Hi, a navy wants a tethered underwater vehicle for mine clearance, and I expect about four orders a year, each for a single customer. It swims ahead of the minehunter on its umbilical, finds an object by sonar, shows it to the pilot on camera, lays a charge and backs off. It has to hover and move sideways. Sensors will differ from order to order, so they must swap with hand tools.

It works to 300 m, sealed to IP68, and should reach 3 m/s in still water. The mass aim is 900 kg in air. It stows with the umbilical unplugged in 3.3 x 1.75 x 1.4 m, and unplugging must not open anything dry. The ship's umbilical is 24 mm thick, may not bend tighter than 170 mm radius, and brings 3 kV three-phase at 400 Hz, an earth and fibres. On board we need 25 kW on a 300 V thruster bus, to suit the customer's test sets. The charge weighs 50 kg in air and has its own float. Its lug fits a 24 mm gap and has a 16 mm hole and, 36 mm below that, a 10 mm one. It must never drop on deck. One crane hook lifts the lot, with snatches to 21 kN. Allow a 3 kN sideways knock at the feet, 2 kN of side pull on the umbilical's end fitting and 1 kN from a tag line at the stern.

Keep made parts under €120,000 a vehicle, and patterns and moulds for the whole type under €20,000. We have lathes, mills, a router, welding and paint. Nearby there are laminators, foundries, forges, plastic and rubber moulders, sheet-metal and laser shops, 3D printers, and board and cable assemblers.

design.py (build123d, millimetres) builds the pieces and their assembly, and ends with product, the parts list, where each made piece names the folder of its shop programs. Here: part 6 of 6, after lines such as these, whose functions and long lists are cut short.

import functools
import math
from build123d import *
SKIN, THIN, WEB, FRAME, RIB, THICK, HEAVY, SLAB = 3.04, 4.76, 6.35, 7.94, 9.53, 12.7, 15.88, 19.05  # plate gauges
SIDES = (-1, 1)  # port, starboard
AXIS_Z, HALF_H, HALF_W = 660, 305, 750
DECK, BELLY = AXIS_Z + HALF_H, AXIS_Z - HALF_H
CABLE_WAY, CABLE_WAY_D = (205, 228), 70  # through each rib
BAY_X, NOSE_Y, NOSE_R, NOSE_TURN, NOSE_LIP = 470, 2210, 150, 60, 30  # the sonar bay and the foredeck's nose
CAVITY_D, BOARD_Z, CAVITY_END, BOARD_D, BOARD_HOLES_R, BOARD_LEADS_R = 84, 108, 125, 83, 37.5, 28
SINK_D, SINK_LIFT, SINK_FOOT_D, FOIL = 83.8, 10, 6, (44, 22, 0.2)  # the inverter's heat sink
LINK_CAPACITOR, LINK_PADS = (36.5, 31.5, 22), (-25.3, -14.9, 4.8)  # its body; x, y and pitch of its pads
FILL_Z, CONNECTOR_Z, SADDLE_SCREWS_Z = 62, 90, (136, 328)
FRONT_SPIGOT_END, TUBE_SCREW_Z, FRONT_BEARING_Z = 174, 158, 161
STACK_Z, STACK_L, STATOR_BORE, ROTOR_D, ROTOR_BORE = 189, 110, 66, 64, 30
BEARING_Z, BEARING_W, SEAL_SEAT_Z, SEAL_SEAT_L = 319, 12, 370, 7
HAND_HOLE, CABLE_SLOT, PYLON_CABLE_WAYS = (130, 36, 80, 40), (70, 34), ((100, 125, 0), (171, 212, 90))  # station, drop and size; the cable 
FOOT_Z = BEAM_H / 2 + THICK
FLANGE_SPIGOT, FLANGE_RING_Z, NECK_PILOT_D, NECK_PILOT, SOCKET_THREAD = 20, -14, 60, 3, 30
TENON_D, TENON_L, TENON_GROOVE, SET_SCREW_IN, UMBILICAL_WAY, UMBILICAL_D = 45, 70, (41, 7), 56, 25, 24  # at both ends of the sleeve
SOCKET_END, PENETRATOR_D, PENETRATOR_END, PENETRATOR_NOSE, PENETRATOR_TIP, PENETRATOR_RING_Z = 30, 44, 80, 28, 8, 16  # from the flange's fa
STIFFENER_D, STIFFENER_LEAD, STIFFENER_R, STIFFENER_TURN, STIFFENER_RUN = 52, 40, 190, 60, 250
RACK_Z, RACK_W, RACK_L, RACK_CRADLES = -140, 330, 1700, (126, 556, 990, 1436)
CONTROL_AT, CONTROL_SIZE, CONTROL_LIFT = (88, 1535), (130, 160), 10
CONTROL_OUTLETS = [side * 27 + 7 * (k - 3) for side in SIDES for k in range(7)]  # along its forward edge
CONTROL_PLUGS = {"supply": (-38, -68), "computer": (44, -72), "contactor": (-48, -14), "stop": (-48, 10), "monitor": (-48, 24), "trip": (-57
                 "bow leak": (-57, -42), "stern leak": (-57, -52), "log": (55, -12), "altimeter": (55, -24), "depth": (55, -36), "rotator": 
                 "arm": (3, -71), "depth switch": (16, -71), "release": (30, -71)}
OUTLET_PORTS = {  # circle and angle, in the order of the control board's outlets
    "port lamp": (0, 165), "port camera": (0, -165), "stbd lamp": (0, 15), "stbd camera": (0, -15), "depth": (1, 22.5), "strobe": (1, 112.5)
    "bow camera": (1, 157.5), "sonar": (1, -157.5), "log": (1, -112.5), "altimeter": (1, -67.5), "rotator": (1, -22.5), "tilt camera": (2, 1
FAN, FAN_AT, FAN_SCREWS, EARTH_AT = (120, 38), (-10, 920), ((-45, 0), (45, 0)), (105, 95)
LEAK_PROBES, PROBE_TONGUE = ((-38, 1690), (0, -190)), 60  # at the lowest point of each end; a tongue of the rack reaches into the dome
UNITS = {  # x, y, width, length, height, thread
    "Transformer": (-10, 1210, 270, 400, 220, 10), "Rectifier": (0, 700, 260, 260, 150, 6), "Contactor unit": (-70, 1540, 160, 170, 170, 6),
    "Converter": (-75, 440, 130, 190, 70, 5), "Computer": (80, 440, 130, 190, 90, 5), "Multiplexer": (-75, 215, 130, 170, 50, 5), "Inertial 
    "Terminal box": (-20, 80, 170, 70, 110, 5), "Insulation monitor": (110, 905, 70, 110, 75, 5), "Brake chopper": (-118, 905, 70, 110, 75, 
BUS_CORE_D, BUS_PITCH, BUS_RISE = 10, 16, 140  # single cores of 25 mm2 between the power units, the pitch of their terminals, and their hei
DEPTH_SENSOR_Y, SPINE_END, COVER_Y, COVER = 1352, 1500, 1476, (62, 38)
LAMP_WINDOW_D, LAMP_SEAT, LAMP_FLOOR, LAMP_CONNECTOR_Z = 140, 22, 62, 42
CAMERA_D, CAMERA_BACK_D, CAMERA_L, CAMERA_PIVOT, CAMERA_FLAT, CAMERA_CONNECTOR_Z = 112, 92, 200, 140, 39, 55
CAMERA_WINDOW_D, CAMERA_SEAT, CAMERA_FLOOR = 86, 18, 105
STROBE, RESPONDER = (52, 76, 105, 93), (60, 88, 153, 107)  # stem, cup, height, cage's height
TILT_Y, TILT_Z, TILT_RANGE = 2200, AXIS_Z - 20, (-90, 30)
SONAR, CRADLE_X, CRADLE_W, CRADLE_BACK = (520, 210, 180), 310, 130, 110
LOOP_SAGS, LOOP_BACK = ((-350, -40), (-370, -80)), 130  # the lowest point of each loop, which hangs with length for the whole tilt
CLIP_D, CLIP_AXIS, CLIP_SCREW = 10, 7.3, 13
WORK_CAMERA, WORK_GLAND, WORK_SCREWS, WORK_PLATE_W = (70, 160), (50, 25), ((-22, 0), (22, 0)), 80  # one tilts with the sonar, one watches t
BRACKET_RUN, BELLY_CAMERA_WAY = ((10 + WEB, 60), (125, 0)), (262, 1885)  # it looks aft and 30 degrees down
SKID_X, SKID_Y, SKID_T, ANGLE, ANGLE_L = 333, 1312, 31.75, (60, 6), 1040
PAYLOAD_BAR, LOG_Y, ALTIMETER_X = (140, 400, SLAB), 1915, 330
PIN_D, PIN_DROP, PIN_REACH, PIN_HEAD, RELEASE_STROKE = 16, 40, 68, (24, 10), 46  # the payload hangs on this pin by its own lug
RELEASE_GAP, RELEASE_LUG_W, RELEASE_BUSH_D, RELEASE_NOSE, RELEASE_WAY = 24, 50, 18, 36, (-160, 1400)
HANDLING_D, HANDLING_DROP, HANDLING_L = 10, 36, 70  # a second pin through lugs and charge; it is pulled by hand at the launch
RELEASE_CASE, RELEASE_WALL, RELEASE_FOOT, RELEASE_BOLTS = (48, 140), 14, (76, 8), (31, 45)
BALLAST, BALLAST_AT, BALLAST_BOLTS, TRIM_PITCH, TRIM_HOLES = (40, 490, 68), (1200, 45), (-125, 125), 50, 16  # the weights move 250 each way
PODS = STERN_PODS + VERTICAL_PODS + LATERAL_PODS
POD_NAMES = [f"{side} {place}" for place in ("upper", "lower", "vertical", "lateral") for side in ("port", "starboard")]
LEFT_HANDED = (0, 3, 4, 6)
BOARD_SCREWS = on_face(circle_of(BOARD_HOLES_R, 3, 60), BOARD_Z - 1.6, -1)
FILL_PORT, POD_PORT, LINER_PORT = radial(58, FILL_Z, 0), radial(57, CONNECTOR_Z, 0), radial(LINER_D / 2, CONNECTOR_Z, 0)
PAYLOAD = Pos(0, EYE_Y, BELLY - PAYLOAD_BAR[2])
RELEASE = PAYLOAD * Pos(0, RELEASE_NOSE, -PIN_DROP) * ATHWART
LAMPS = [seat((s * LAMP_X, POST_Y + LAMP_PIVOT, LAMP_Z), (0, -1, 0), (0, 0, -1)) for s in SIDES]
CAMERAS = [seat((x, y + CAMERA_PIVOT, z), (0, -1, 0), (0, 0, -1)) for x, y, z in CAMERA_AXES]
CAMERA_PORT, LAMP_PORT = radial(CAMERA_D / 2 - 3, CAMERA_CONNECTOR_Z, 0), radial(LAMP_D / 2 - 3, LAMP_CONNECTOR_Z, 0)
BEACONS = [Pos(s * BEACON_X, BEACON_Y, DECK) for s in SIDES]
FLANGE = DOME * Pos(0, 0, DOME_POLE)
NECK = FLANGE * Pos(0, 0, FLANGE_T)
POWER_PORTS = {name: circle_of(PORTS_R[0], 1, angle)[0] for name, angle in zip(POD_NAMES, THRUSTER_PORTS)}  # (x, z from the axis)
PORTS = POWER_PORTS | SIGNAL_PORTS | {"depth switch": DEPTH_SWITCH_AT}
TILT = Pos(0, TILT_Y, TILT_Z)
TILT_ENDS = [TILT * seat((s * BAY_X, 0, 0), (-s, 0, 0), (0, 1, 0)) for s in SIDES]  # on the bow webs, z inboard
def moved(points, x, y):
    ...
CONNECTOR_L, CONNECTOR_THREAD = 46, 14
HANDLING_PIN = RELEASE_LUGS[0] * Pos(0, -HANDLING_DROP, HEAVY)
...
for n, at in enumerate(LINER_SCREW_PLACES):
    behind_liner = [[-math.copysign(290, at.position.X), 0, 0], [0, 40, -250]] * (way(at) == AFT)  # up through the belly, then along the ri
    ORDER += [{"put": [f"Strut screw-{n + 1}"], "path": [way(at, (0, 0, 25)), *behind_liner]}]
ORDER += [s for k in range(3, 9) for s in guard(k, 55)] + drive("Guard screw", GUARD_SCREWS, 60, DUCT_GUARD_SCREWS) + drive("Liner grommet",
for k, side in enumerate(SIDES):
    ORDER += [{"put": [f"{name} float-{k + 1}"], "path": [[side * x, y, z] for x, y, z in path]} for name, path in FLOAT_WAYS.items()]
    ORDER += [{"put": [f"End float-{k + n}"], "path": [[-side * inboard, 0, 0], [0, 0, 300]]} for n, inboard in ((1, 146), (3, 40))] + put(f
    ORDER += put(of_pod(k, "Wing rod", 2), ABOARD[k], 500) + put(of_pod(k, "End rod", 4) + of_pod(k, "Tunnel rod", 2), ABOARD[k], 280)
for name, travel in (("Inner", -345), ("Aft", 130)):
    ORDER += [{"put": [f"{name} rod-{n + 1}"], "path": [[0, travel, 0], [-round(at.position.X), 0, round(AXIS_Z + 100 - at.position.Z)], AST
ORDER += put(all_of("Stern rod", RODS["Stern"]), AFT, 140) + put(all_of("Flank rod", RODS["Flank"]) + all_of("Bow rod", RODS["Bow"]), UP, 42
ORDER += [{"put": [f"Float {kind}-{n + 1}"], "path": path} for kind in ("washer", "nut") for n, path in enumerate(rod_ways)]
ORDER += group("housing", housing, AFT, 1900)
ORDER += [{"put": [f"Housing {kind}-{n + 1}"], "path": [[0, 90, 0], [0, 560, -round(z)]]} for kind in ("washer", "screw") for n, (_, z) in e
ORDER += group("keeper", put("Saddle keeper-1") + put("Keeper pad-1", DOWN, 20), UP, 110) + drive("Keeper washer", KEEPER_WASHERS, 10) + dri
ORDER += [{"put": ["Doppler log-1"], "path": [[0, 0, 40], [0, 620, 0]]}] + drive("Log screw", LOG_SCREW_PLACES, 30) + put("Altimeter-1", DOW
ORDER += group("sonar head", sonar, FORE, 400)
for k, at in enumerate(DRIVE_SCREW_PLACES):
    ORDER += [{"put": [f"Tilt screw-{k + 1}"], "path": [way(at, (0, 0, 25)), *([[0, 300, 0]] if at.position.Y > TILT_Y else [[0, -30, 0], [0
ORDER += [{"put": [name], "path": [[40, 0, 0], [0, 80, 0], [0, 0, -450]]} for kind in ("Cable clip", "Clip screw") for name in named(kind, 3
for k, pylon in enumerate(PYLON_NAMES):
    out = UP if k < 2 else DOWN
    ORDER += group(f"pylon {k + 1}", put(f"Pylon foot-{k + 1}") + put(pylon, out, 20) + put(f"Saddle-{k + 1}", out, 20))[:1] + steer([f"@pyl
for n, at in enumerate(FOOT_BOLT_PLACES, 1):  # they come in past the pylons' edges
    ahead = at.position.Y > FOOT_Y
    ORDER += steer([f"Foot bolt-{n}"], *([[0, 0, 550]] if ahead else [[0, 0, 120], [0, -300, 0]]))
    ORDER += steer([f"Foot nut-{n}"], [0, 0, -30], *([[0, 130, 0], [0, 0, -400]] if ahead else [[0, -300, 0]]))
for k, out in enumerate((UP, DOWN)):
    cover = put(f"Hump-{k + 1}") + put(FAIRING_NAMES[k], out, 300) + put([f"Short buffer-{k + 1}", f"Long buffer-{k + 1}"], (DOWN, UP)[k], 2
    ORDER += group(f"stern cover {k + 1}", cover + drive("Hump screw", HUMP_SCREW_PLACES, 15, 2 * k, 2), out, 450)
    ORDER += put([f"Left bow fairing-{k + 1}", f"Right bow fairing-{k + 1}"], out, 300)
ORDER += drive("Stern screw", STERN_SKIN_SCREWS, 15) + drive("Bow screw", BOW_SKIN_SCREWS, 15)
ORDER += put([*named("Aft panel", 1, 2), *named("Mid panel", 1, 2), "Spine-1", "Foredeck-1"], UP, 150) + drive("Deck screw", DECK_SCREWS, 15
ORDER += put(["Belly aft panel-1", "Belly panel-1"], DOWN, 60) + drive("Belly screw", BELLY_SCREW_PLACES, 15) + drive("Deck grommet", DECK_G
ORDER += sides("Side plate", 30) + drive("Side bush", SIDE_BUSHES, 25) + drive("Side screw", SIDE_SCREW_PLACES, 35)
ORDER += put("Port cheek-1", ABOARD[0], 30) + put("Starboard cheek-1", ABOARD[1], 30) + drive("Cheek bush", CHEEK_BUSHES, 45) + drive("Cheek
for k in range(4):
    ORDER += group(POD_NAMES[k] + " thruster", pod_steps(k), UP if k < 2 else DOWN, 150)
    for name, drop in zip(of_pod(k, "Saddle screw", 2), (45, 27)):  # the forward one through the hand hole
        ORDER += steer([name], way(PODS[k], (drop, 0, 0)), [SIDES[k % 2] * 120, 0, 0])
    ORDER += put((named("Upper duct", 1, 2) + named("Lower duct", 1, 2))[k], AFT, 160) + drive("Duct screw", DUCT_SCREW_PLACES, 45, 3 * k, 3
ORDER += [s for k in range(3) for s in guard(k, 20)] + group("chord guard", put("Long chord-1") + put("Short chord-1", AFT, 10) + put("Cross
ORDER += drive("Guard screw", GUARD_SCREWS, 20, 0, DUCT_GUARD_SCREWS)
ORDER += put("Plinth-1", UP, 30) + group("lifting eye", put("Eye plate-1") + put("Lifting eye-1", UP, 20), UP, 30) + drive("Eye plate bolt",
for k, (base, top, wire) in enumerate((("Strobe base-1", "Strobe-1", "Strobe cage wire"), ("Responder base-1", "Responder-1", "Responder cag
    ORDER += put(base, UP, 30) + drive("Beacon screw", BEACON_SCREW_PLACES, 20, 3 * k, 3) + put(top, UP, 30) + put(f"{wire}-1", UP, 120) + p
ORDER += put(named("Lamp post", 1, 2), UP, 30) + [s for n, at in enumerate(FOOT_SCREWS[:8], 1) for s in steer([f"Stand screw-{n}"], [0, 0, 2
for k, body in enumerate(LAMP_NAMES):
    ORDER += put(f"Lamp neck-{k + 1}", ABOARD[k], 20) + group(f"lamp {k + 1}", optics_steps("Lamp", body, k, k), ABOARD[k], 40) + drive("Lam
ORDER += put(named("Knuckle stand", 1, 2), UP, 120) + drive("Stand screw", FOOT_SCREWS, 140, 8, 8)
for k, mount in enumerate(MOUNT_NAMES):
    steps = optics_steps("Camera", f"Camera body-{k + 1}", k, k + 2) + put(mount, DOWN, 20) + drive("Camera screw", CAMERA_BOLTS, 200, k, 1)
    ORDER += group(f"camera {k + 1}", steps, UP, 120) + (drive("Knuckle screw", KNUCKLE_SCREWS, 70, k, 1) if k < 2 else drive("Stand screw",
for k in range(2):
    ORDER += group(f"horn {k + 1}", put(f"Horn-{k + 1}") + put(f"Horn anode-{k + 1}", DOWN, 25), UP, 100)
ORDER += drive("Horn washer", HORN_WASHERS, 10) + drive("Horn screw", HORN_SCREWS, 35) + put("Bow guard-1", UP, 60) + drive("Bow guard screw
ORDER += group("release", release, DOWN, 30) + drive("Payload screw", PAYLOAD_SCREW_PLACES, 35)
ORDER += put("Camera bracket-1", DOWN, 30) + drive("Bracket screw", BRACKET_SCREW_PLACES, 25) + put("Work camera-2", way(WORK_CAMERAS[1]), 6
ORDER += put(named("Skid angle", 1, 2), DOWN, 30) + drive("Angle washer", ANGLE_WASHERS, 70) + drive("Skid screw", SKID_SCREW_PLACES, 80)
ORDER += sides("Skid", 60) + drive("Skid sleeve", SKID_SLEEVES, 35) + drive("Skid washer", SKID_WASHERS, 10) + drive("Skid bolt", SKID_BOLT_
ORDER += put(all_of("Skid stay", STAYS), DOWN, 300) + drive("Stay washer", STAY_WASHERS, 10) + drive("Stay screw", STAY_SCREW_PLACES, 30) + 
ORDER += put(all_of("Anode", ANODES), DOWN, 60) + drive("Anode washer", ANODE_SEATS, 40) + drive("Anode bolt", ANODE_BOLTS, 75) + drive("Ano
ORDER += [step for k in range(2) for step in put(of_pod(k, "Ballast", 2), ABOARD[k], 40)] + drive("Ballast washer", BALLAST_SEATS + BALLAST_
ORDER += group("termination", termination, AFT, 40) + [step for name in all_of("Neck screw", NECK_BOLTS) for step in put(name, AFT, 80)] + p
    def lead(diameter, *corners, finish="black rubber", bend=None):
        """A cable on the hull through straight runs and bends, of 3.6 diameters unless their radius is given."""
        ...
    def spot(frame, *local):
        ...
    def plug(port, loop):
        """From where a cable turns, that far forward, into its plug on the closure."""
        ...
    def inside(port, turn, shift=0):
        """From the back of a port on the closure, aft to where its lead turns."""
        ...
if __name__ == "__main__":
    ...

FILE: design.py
    def forward(side, y, lane, port, loop):
        """Along a lane of the ribs' cable ways to the closure."""
        x, z = side * (CABLE_WAY[0] + lane[0]), AXIS_Z + math.copysign(CABLE_WAY[1], lane[1]) + lane[1]
        return [(x, y, z), (x, loop, z), *plug(port, loop)]

    FLOOR_Z, SOCKET_IN, SLOPE = AXIS_Z + RACK_Z, spot(FLANGE, 0, 0, -FLANGE_SPIGOT).Y, math.radians(STIFFENER_TURN)
    KNEE_Y = STIFFENER.position.Y - STIFFENER_LEAD - STIFFENER_R * math.tan(SLOPE / 2)
    LANDING_Y = KNEE_Y - (AXIS_Z - UMBILICAL_D / 2) / math.tan(SLOPE)
    CABLES = [lead(UMBILICAL_D, spot(NECK, 0, 0, PENETRATOR_END), (0, KNEE_Y, AXIS_Z), (0, LANDING_Y, UMBILICAL_D / 2), (0, LANDING_Y - 160, UMBILICAL_D / 2), bend=STIFFENER_R)]
    for k, (side, hand) in enumerate(zip(SIDES, ("port", "stbd"))):
        upper, lower, vertical, lateral = [spot(PODS[k + n] * POD_PORT[0], 0, 0, CONNECTOR_L) for n in (0, 2, 4, 6)]
        camera, lamp = spot(CAMERA_CONNECTORS[k], 0, 0, CONNECTOR_L), spot(LAMPS[k] * LAMP_PORT[0], 30, 0, 18)
        CABLES += [
            lead(12, upper, *[(upper.X, y, AXIS_Z + FOOT_Z + PYLON_CABLE_WAYS[0][1]) for y in (upper.Y, 310)], *forward(side, 330, (14, 6), POD_NAMES[k], 1900), finish="yellow rubber"),
            lead(12, lower, (lower.X, lower.Y, BELLY + 145), *forward(side, lower.Y, (14, -6), POD_NAMES[k + 2], 1900), finish="yellow rubber"),
            lead(12, vertical, (vertical.X, 1255, vertical.Z), *forward(side, 1255, (-12, 2), POD_NAMES[k + 4], 1915), finish="yellow rubber"),
            lead(12, lateral, (lateral.X, lateral.Y, BELLY + 70), *forward(side, lateral.Y, (-8, -7), POD_NAMES[k + 6], 1915), finish="yellow rubber"),
            lead(8, camera, (camera.X, camera.Y, DECK - 70), *forward(side, camera.Y, (2, 12), f"{hand} camera", 1935)),
            lead(8, lamp, (lamp.X, 1630, lamp.Z), (side * 562, 1565, lamp.Z), (side * 562, 1565, DECK - 53), *forward(side, 1565, (6, 22), f"{hand} lamp", 1950), finish="yellow rubber"),
            lead(8, spot(BEACONS[k], 0, 0, (STROBE, RESPONDER)[k][2] - 18), spot(BEACONS[k], 0, 0, -70), (side * 60, 1965, DECK - 125), *plug(("strobe", "responder")[k], 1965))]
    bow_camera, rotator, actuator = spot(CAMERA_CONNECTORS[2], 0, 0, CONNECTOR_L), spot(TILT_ENDS[1], -130, 0, 75), spot(RELEASE, 0, 0, -RELEASE_CASE[1])
    tilt_camera, belly_camera = [spot(at, WORK_GLAND[0], 0, WORK_GLAND[1]) for at in WORK_CAMERAS]
    CABLES += [
        lead(8, bow_camera, (0, bow_camera.Y, DECK - 55), (-66, 1990, DECK - 55), *plug("bow camera", 1990)),
        lead(6, (0, DEPTH_SENSOR_Y, DECK - SKIN - 20), (0, DEPTH_SENSOR_Y, DECK - 47), *forward(1, DEPTH_SENSOR_Y, (-10, 20), "depth", 1980)),
        lead(8, rotator, (rotator.X, 1990, rotator.Z), *plug("rotator", 1990)),
        lead(8, (PORTS["log"][0], LOG_Y, BELLY + SKIN + 110), *plug("log", LOG_Y)),
        lead(6, (ALTIMETER_X, LOG_Y, BELLY + SKIN + 60), (ALTIMETER_X, LOG_Y, BELLY + 165), (120, 1965, BELLY + 185), *plug("altimeter", 1965)),
        lead(8, actuator, (0, 1280, actuator.Z), (*RELEASE_WAY, actuator.Z), (*RELEASE_WAY, BELLY + 55), *forward(-1, 1490, (2, -22), "release", 1975)),
        lead(8, belly_camera, (*BELLY_CAMERA_WAY, belly_camera.Z), (*BELLY_CAMERA_WAY, AXIS_Z - 70), *plug("belly camera", 1925))]
    SONAR_PLUG = Vector(0, TILT_Y - CRADLE_BACK - 30, TILT_Z)
    TILTING = (("sonar", 1932, [(SONAR_PLUG, AFT), (SONAR_PLUG + (-40, -40, 0), ABOARD[0])]), ("tilt camera", 1915, [(tilt_camera, ABOARD[0]), (tilt_camera + (-100, -45, 25), [-0.8, 0, 0.6])]))
    for (port, loop, start), moving, fixed, (sag_x, sag_z) in zip(TILTING, CLIPS[:2], CLIPS[2:], LOOP_SAGS):  # along the cradle to its clip, then in a loop to the bow web
        CABLES += [lead(CLIP_D, spot(fixed, 0, -15, CLIP_AXIS), (CLIP_AXIS - BAY_X, loop, fixed.position.Z), *plug(port, loop))]
        outboard = [spot(moving, 0, y, CLIP_AXIS) for y in (-20, 10)] + [spot(TILT, sag_x, -LOOP_BACK, sag_z)]
        CABLES[-1]["through"][:0] = [["sonar", xyz(point), heading] for point, heading in [*start, *[(point, ABOARD[0]) for point in outboard]]]
    pad_x, pad_y, pad_pitch = LINK_PADS
    for pod, board in zip(PODS, DRIVER_BOARDS):  # supply to the board, earth to a screw of the housing, phases and Hall leads to the stator, and the link capacitor's leads
        stud = spot(pod * BOARD_SCREWS[0], 0, 0, SINK_LIFT + THICK + 3)
        CABLES += [lead(4, spot(pod, 43, 0, CONNECTOR_Z), spot(pod, BOARD_LEADS_R, 0, CONNECTOR_Z), spot(pod, BOARD_LEADS_R, 0, BOARD_Z - 1.6), finish="red rubber")]
        CABLES += [lead(3, spot(pod, 43, -3, CONNECTOR_Z), spot(pod, BOARD_LEADS_R, -12, CONNECTOR_Z), spot(pod, BOARD_LEADS_R, -12, BOARD_Z - 1.6), finish="grey rubber")]
        CABLES += [lead(2.5, spot(pod, 43, 4, CONNECTOR_Z), spot(pod, 33, 4, CONNECTOR_Z), spot(pod, 33, 4, 70), spot(pod * BOARD_SCREWS[0], 0, 0, BOARD_Z - 1.6 - 70), stud, finish="green rubber")]
        CABLES += [lead(size, spot(pod, 0, side * BOARD_LEADS_R, BOARD_Z), spot(pod, 0, side * BOARD_LEADS_R, FRONT_SPIGOT_END + 1), spot(pod, 0, side * 34, STACK_Z - 4), finish="blue rubber") for side, size in ((1, 5), (-1, 3))]
        CABLES += [lead(2, spot(board, -LINK_CAPACITOR[0] / 2, y + 4, height), spot(board, pad_x, y, height), spot(board, pad_x, y, 1.6), finish=finish)
                   for y, height, finish in ((pad_y + pad_pitch / 2, 32, "red rubber"), (pad_y - pad_pitch / 2, 38, "black rubber"))]
    PAIR = ((2, "red rubber"), (-2, "black rubber"))
    for bodies, port, radius, floor in ((LAMPS, LAMP_PORT[0], 38, LAMP_FLOOR), (CAMERAS, CAMERA_PORT[0], 27, CAMERA_FLOOR)):  # from the connector to the module
        CABLES += [lead(3, spot(body * port, 0, -y, -CONNECTOR_THREAD), spot(body, radius, y, port.position.Z), spot(body, radius, y, floor - 6), finish=finish) for body in bodies for y, finish in PAIR]
    CABLES += [lead(2, spot(body * CAMERA_PORT[0], -4, 0, -CONNECTOR_THREAD), spot(body, 23, 0, CAMERA_CONNECTOR_Z - 4), spot(body, 23, 0, CAMERA_FLOOR - 6), finish="blue rubber") for body in CAMERAS]  # video
    contactor_face, board_edge = UNITS["Contactor unit"][1] + UNITS["Contactor unit"][3] / 2, CONTROL_AT[1] + CONTROL_SIZE[1] / 2
    for n, port in enumerate(POWER_PORTS):
        x, turn, z = -135 + 18 * n, 1700 - 5 * n, FLOOR_Z + 125
        CABLES += [lead(6, *inside(port, turn), (x, turn, z), (x, contactor_face, z), finish="red rubber")]
    for n, (port, outlet) in enumerate(zip(OUTLET_PORTS, CONTROL_OUTLETS)):  # each unit's 24 V
        x, turn, z = CONTROL_AT[0] + outlet, 1715 - 2 * n, FLOOR_Z + CONTROL_LIFT + 5
        CABLES += [lead(4, *inside(port, turn), (x, turn, z), (x, board_edge, z), finish="grey rubber")]

    def roof(name, dx=0, dy=0):
        x, y, _, _, height, _ = UNITS[name]
        return (x + dx, y + dy, FLOOR_Z + height)

    def aft_face(name):
        return UNITS[name][1] - UNITS[name][3] / 2

    def bridge(diameter, start, end, height, finish):
        """Up to that height over the housing's axis, across and down."""
        return lead(diameter, start, (*start[:2], AXIS_Z + height), (*end[:2], AXIS_Z + height), end, finish=finish)

    def socket(name):
        return (*moved([CONTROL_PLUGS[name]], *CONTROL_AT)[0], FLOOR_Z + CONTROL_LIFT + 1.6)

    DATA_Z, box = AXIS_Z + 105, UNITS["Terminal box"]  # the data leads pass over the transformer
    DATA = {"sonar": roof("Computer", -8, 80), "port camera": roof("Computer", -1, 80), "bow camera": roof("Computer", 6, 80), "stbd camera": roof("Computer", 13, 80),
            "tilt camera": roof("Computer", -15, 80), "belly camera": roof("Computer", 20, 80), "responder": roof("Multiplexer", 20, 70)}
    for n, (port, end) in enumerate(DATA.items()):
        CABLES += [lead(4, *inside(port, 1660 - 5 * n, 4.5), (end[0], 1660 - 5 * n, DATA_Z), (*end[:2], DATA_Z), end, finish="blue rubber")]
    for n, port in enumerate(("log", "altimeter", "depth", "rotator", "release", "depth switch")):  # RS-485 and CAN; the release's lead brings its 24 V too
        (x, y, _), z = socket(port), AXIS_Z + PORTS[port][1]
        CABLES += [lead(3, *inside(port, 1665 - 4 * n, 4.5), (x, 1640 - 2 * n, z), (x, y, z), socket(port), finish="blue rubber")]
    tail = [(0, SOCKET_IN, 0), (0, -230, 0), (0, -200, 140), (130, -170, 140), (130, -130, -90), (box[0], -90, -90), (box[0], aft_face("Terminal box"), -90)]  # one loose turn in the dome
    CABLES += [
        lead(16, *[(x, y, AXIS_Z + z) for x, y, z in tail], finish="orange rubber"),
        lead(14, roof("Terminal box", 20), (0, box[1], AXIS_Z + 50), (0, aft_face("Transformer"), AXIS_Z + 50), finish="orange rubber"),
        lead(5, (box[0] + box[2] / 2, 54, FLOOR_Z + 3.5), (EARTH_AT[0], 54, FLOOR_Z + 3.5), (EARTH_AT[0], EARTH_AT[1] - 20, FLOOR_Z + 3.5), finish="green rubber"),
        bridge(3, roof("Terminal box", -55, 15), roof("Multiplexer", 0, -60), 0, "blue rubber"),
        *[bridge(BUS_CORE_D, roof("Transformer", 30 + n * BUS_PITCH, -175), roof("Rectifier", 20 + n * BUS_PITCH, 110), BUS_RISE, "orange rubber") for n in range(3)],  # the three phases
        *[bridge(BUS_CORE_D, roof("Rectifier", -70 - n * BUS_PITCH, 110), roof("Contactor unit", -n * BUS_PITCH, -65), BUS_RISE, finish) for n, (_, finish) in enumerate(PAIR)],  # plus and minus
        bridge(6, roof("Rectifier", -80, -110), roof("Converter"), 40, "red rubber"), bridge(6, roof("Converter", 40, 60), socket("supply"), 165, "red rubber"),
        bridge(5, roof("Computer", 20, 60), socket("computer"), 134, "grey rubber"), bridge(4, roof("Contactor unit", 50, 65), socket("contactor"), 60, "grey rubber"),
        bridge(5, roof("Converter", 30, -40), roof("Computer", -30, -40), -15, "red rubber"), bridge(5, roof("Multiplexer"), roof("Computer", -30, -70), 25, "grey rubber"), bridge(5, roof("Inertial unit"), roof("Computer", 20, -60), 25, "grey rubber"),
        bridge(4, roof("Contactor unit", 60, 40), socket("thrusters"), 75, "grey rubber"), bridge(3, roof("Multiplexer", 30, 50), socket("stop"), 180, "orange rubber"),
        bridge(4, roof("Insulation monitor", 0, -40), roof("Rectifier", 110, 110), 35, "red rubber"), bridge(3, roof("Insulation monitor", 15, 30), socket("monitor"), 125, "orange rubber"),
        bridge(3, roof("Converter", 50, 30), roof("Insulation monitor", -15, 0), 70, "red rubber"),
        bridge(6, roof("Rectifier", -110, 110), roof("Brake chopper", 0, -20), 45, "red rubber"),
        bridge(3, roof("Multiplexer", 40, 30), socket("trip"), 170, "orange rubber"), bridge(4, roof("Multiplexer", 50, 10), socket("arm"), 158, "orange rubber"),
        lead(3, (*LEAK_PROBES[1], FLOOR_Z + 11), (*LEAK_PROBES[1], FLOOR_Z + 28), (-125, 20, FLOOR_Z + 28), (-125, 20, AXIS_Z + 118), (*socket("stern leak")[:2], AXIS_Z + 118), socket("stern leak"), finish="blue rubber"),
        bridge(3, (*LEAK_PROBES[0], FLOOR_Z + 11), socket("bow leak"), 45, "blue rubber"), *[bridge(3, roof("Converter", 55 + x, 80), (FAN_AT[0] - 10 + x, FAN_AT[1], FLOOR_Z + FAN[0]), 25, finish) for x, finish in PAIR],
        bridge(5, roof("Converter", -20, -70), roof("Multiplexer", -20, 60), -40, "red rubber"), bridge(5, roof("Converter", 10, -75), roof("Inertial unit", -40, 40), 40, "red rubber")]

    # ============================================================ product
    JOINTS = [{"name": f"{name} thruster", "type": "hinge", "on": "hull", "moves": f"{name} rotor", "at": xyz(spot(pod, 0, 0, BEARING_Z + BEARING_W)), "axis": way(pod)} for name, pod in zip(POD_NAMES, PODS)]
    JOINTS += [{"name": "sonar tilt", "type": "hinge", "on": "hull", "moves": "sonar", "at": [0, TILT_Y, TILT_Z], "axis": [1, 0, 0], "range": list(TILT_RANGE)}]
    JOINTS += [{"name": "release", "type": "slide", "on": "hull", "moves": "release pin", "at": xyz(RELEASE.position), "axis": FORE, "range": [0, RELEASE_STROKE]}]
    JOINTS += [{"name": "handling pin", "type": "slide", "on": "hull", "moves": "handling pin", "at": xyz(HANDLING_PIN.position), "axis": AFT, "range": [0, HANDLING_L + 10], "loose": True}]
    DRIVES = [{"joint": f"{name} thruster", "by": [f"Stator-{k + 1}", f"Rotor-{k + 1}"], "rated": 20 if k < 4 else 14, "peak": 32, "speed": 6 * (1800 if k < 4 else 1500), "brake": False} for k, name in enumerate(POD_NAMES)]
    DRIVES += [{"joint": "sonar tilt", "by": ["Rotator case-1", "Rotator output-1"], "rated": 30, "peak": 40, "speed": 15, "brake": True}]  # the self-locking worm is the brake
    DRIVES += [{"joint": "release", "by": ["Release case-1", "Release pin-1"], "rated": 800, "peak": 1200, "speed": 15, "brake": True}]  # so is the self-locking screw

    def thrust(*turns):
        """Turns of each propeller that push it nose first."""
        return {f"{name} thruster": 360 * n * (1 if k in LEFT_HANDED else -1) for k, (name, n) in enumerate(zip(POD_NAMES, turns))}

    product = {
        "name": "Tethered mine search and disposal ROV", "yearly": 4, "balances": True,
        "pieces": PIECES, "bodies": BODIES, "joins": JOINS, "joints": JOINTS, "drives": DRIVES, "cables": CABLES, "order": ORDER,
        "stops": [{"joint": "release", "at": at, "between": ["Release pin-1", "Release case-1"]} for at in (0, RELEASE_STROKE)],
        "tools": [{"on": "Payload mount-1", "at": xyz(spot(PAYLOAD, 0, 0, -PIN_DROP)), "payload_kg": 50}],  # its weight in air; a payload brings its own float
        "carries": [{"on": ["Release pin-1"], "newtons": 500}],
        "show": [
            {"move": {"handling pin": HANDLING_L + 10}, "seconds": 0.4},
            {"move": thrust(0, 0, 0, 0, -3, -3, 0, 0), "seconds": 1, "steady": True},
            {"move": thrust(4, 4, 4, 4, -4, -4, 0, 0) | {"sonar tilt": 30}, "seconds": 1.4, "steady": True},
            {"light": True, "seconds": 0.3},
            {"move": thrust(5, 3, 5, 3, -5, -5, 3, 0) | {"sonar tilt": -90}, "seconds": 1.6},
            {"move": {"release": RELEASE_STROKE}, "seconds": 0.8},
            {"move": thrust(2, 0, 2, 0, -2, -2, 3, 3) | {"sonar tilt": 0}, "seconds": 1.3}],
        "spec": {"grams": 900000,
                 "volts": 300, "watts": 25000,  # the thrusters' bus; the umbilical brings 3 kV to the transformer
                 "ip": 68,  # of housing, pods, lamps and cameras, to 300 m; the hull round them floods
                 "loads": [{"on": "Lifting eye-1", "newtons": 21000, "way": UP},  # twice the weight with payload, for the snatch of a sea
                           {"on": "Umbilical sleeve-1", "newtons": 2000, "way": ABOARD[1]}, {"on": "Stern eye-1", "newtons": 1000, "way": ABOARD[0]},  # a tag line
                           {"on": "Skid-1", "newtons": 3000, "way": ABOARD[1], "at": [-SKID_X, BALLAST_AT[0], 5]},  # a swing of 0.3 m/s against the cradle
                           {"on": "Saddle-1", "newtons": 1000, "way": FORE}, {"on": "Saddle-3", "newtons": 1000, "way": FORE}]}}
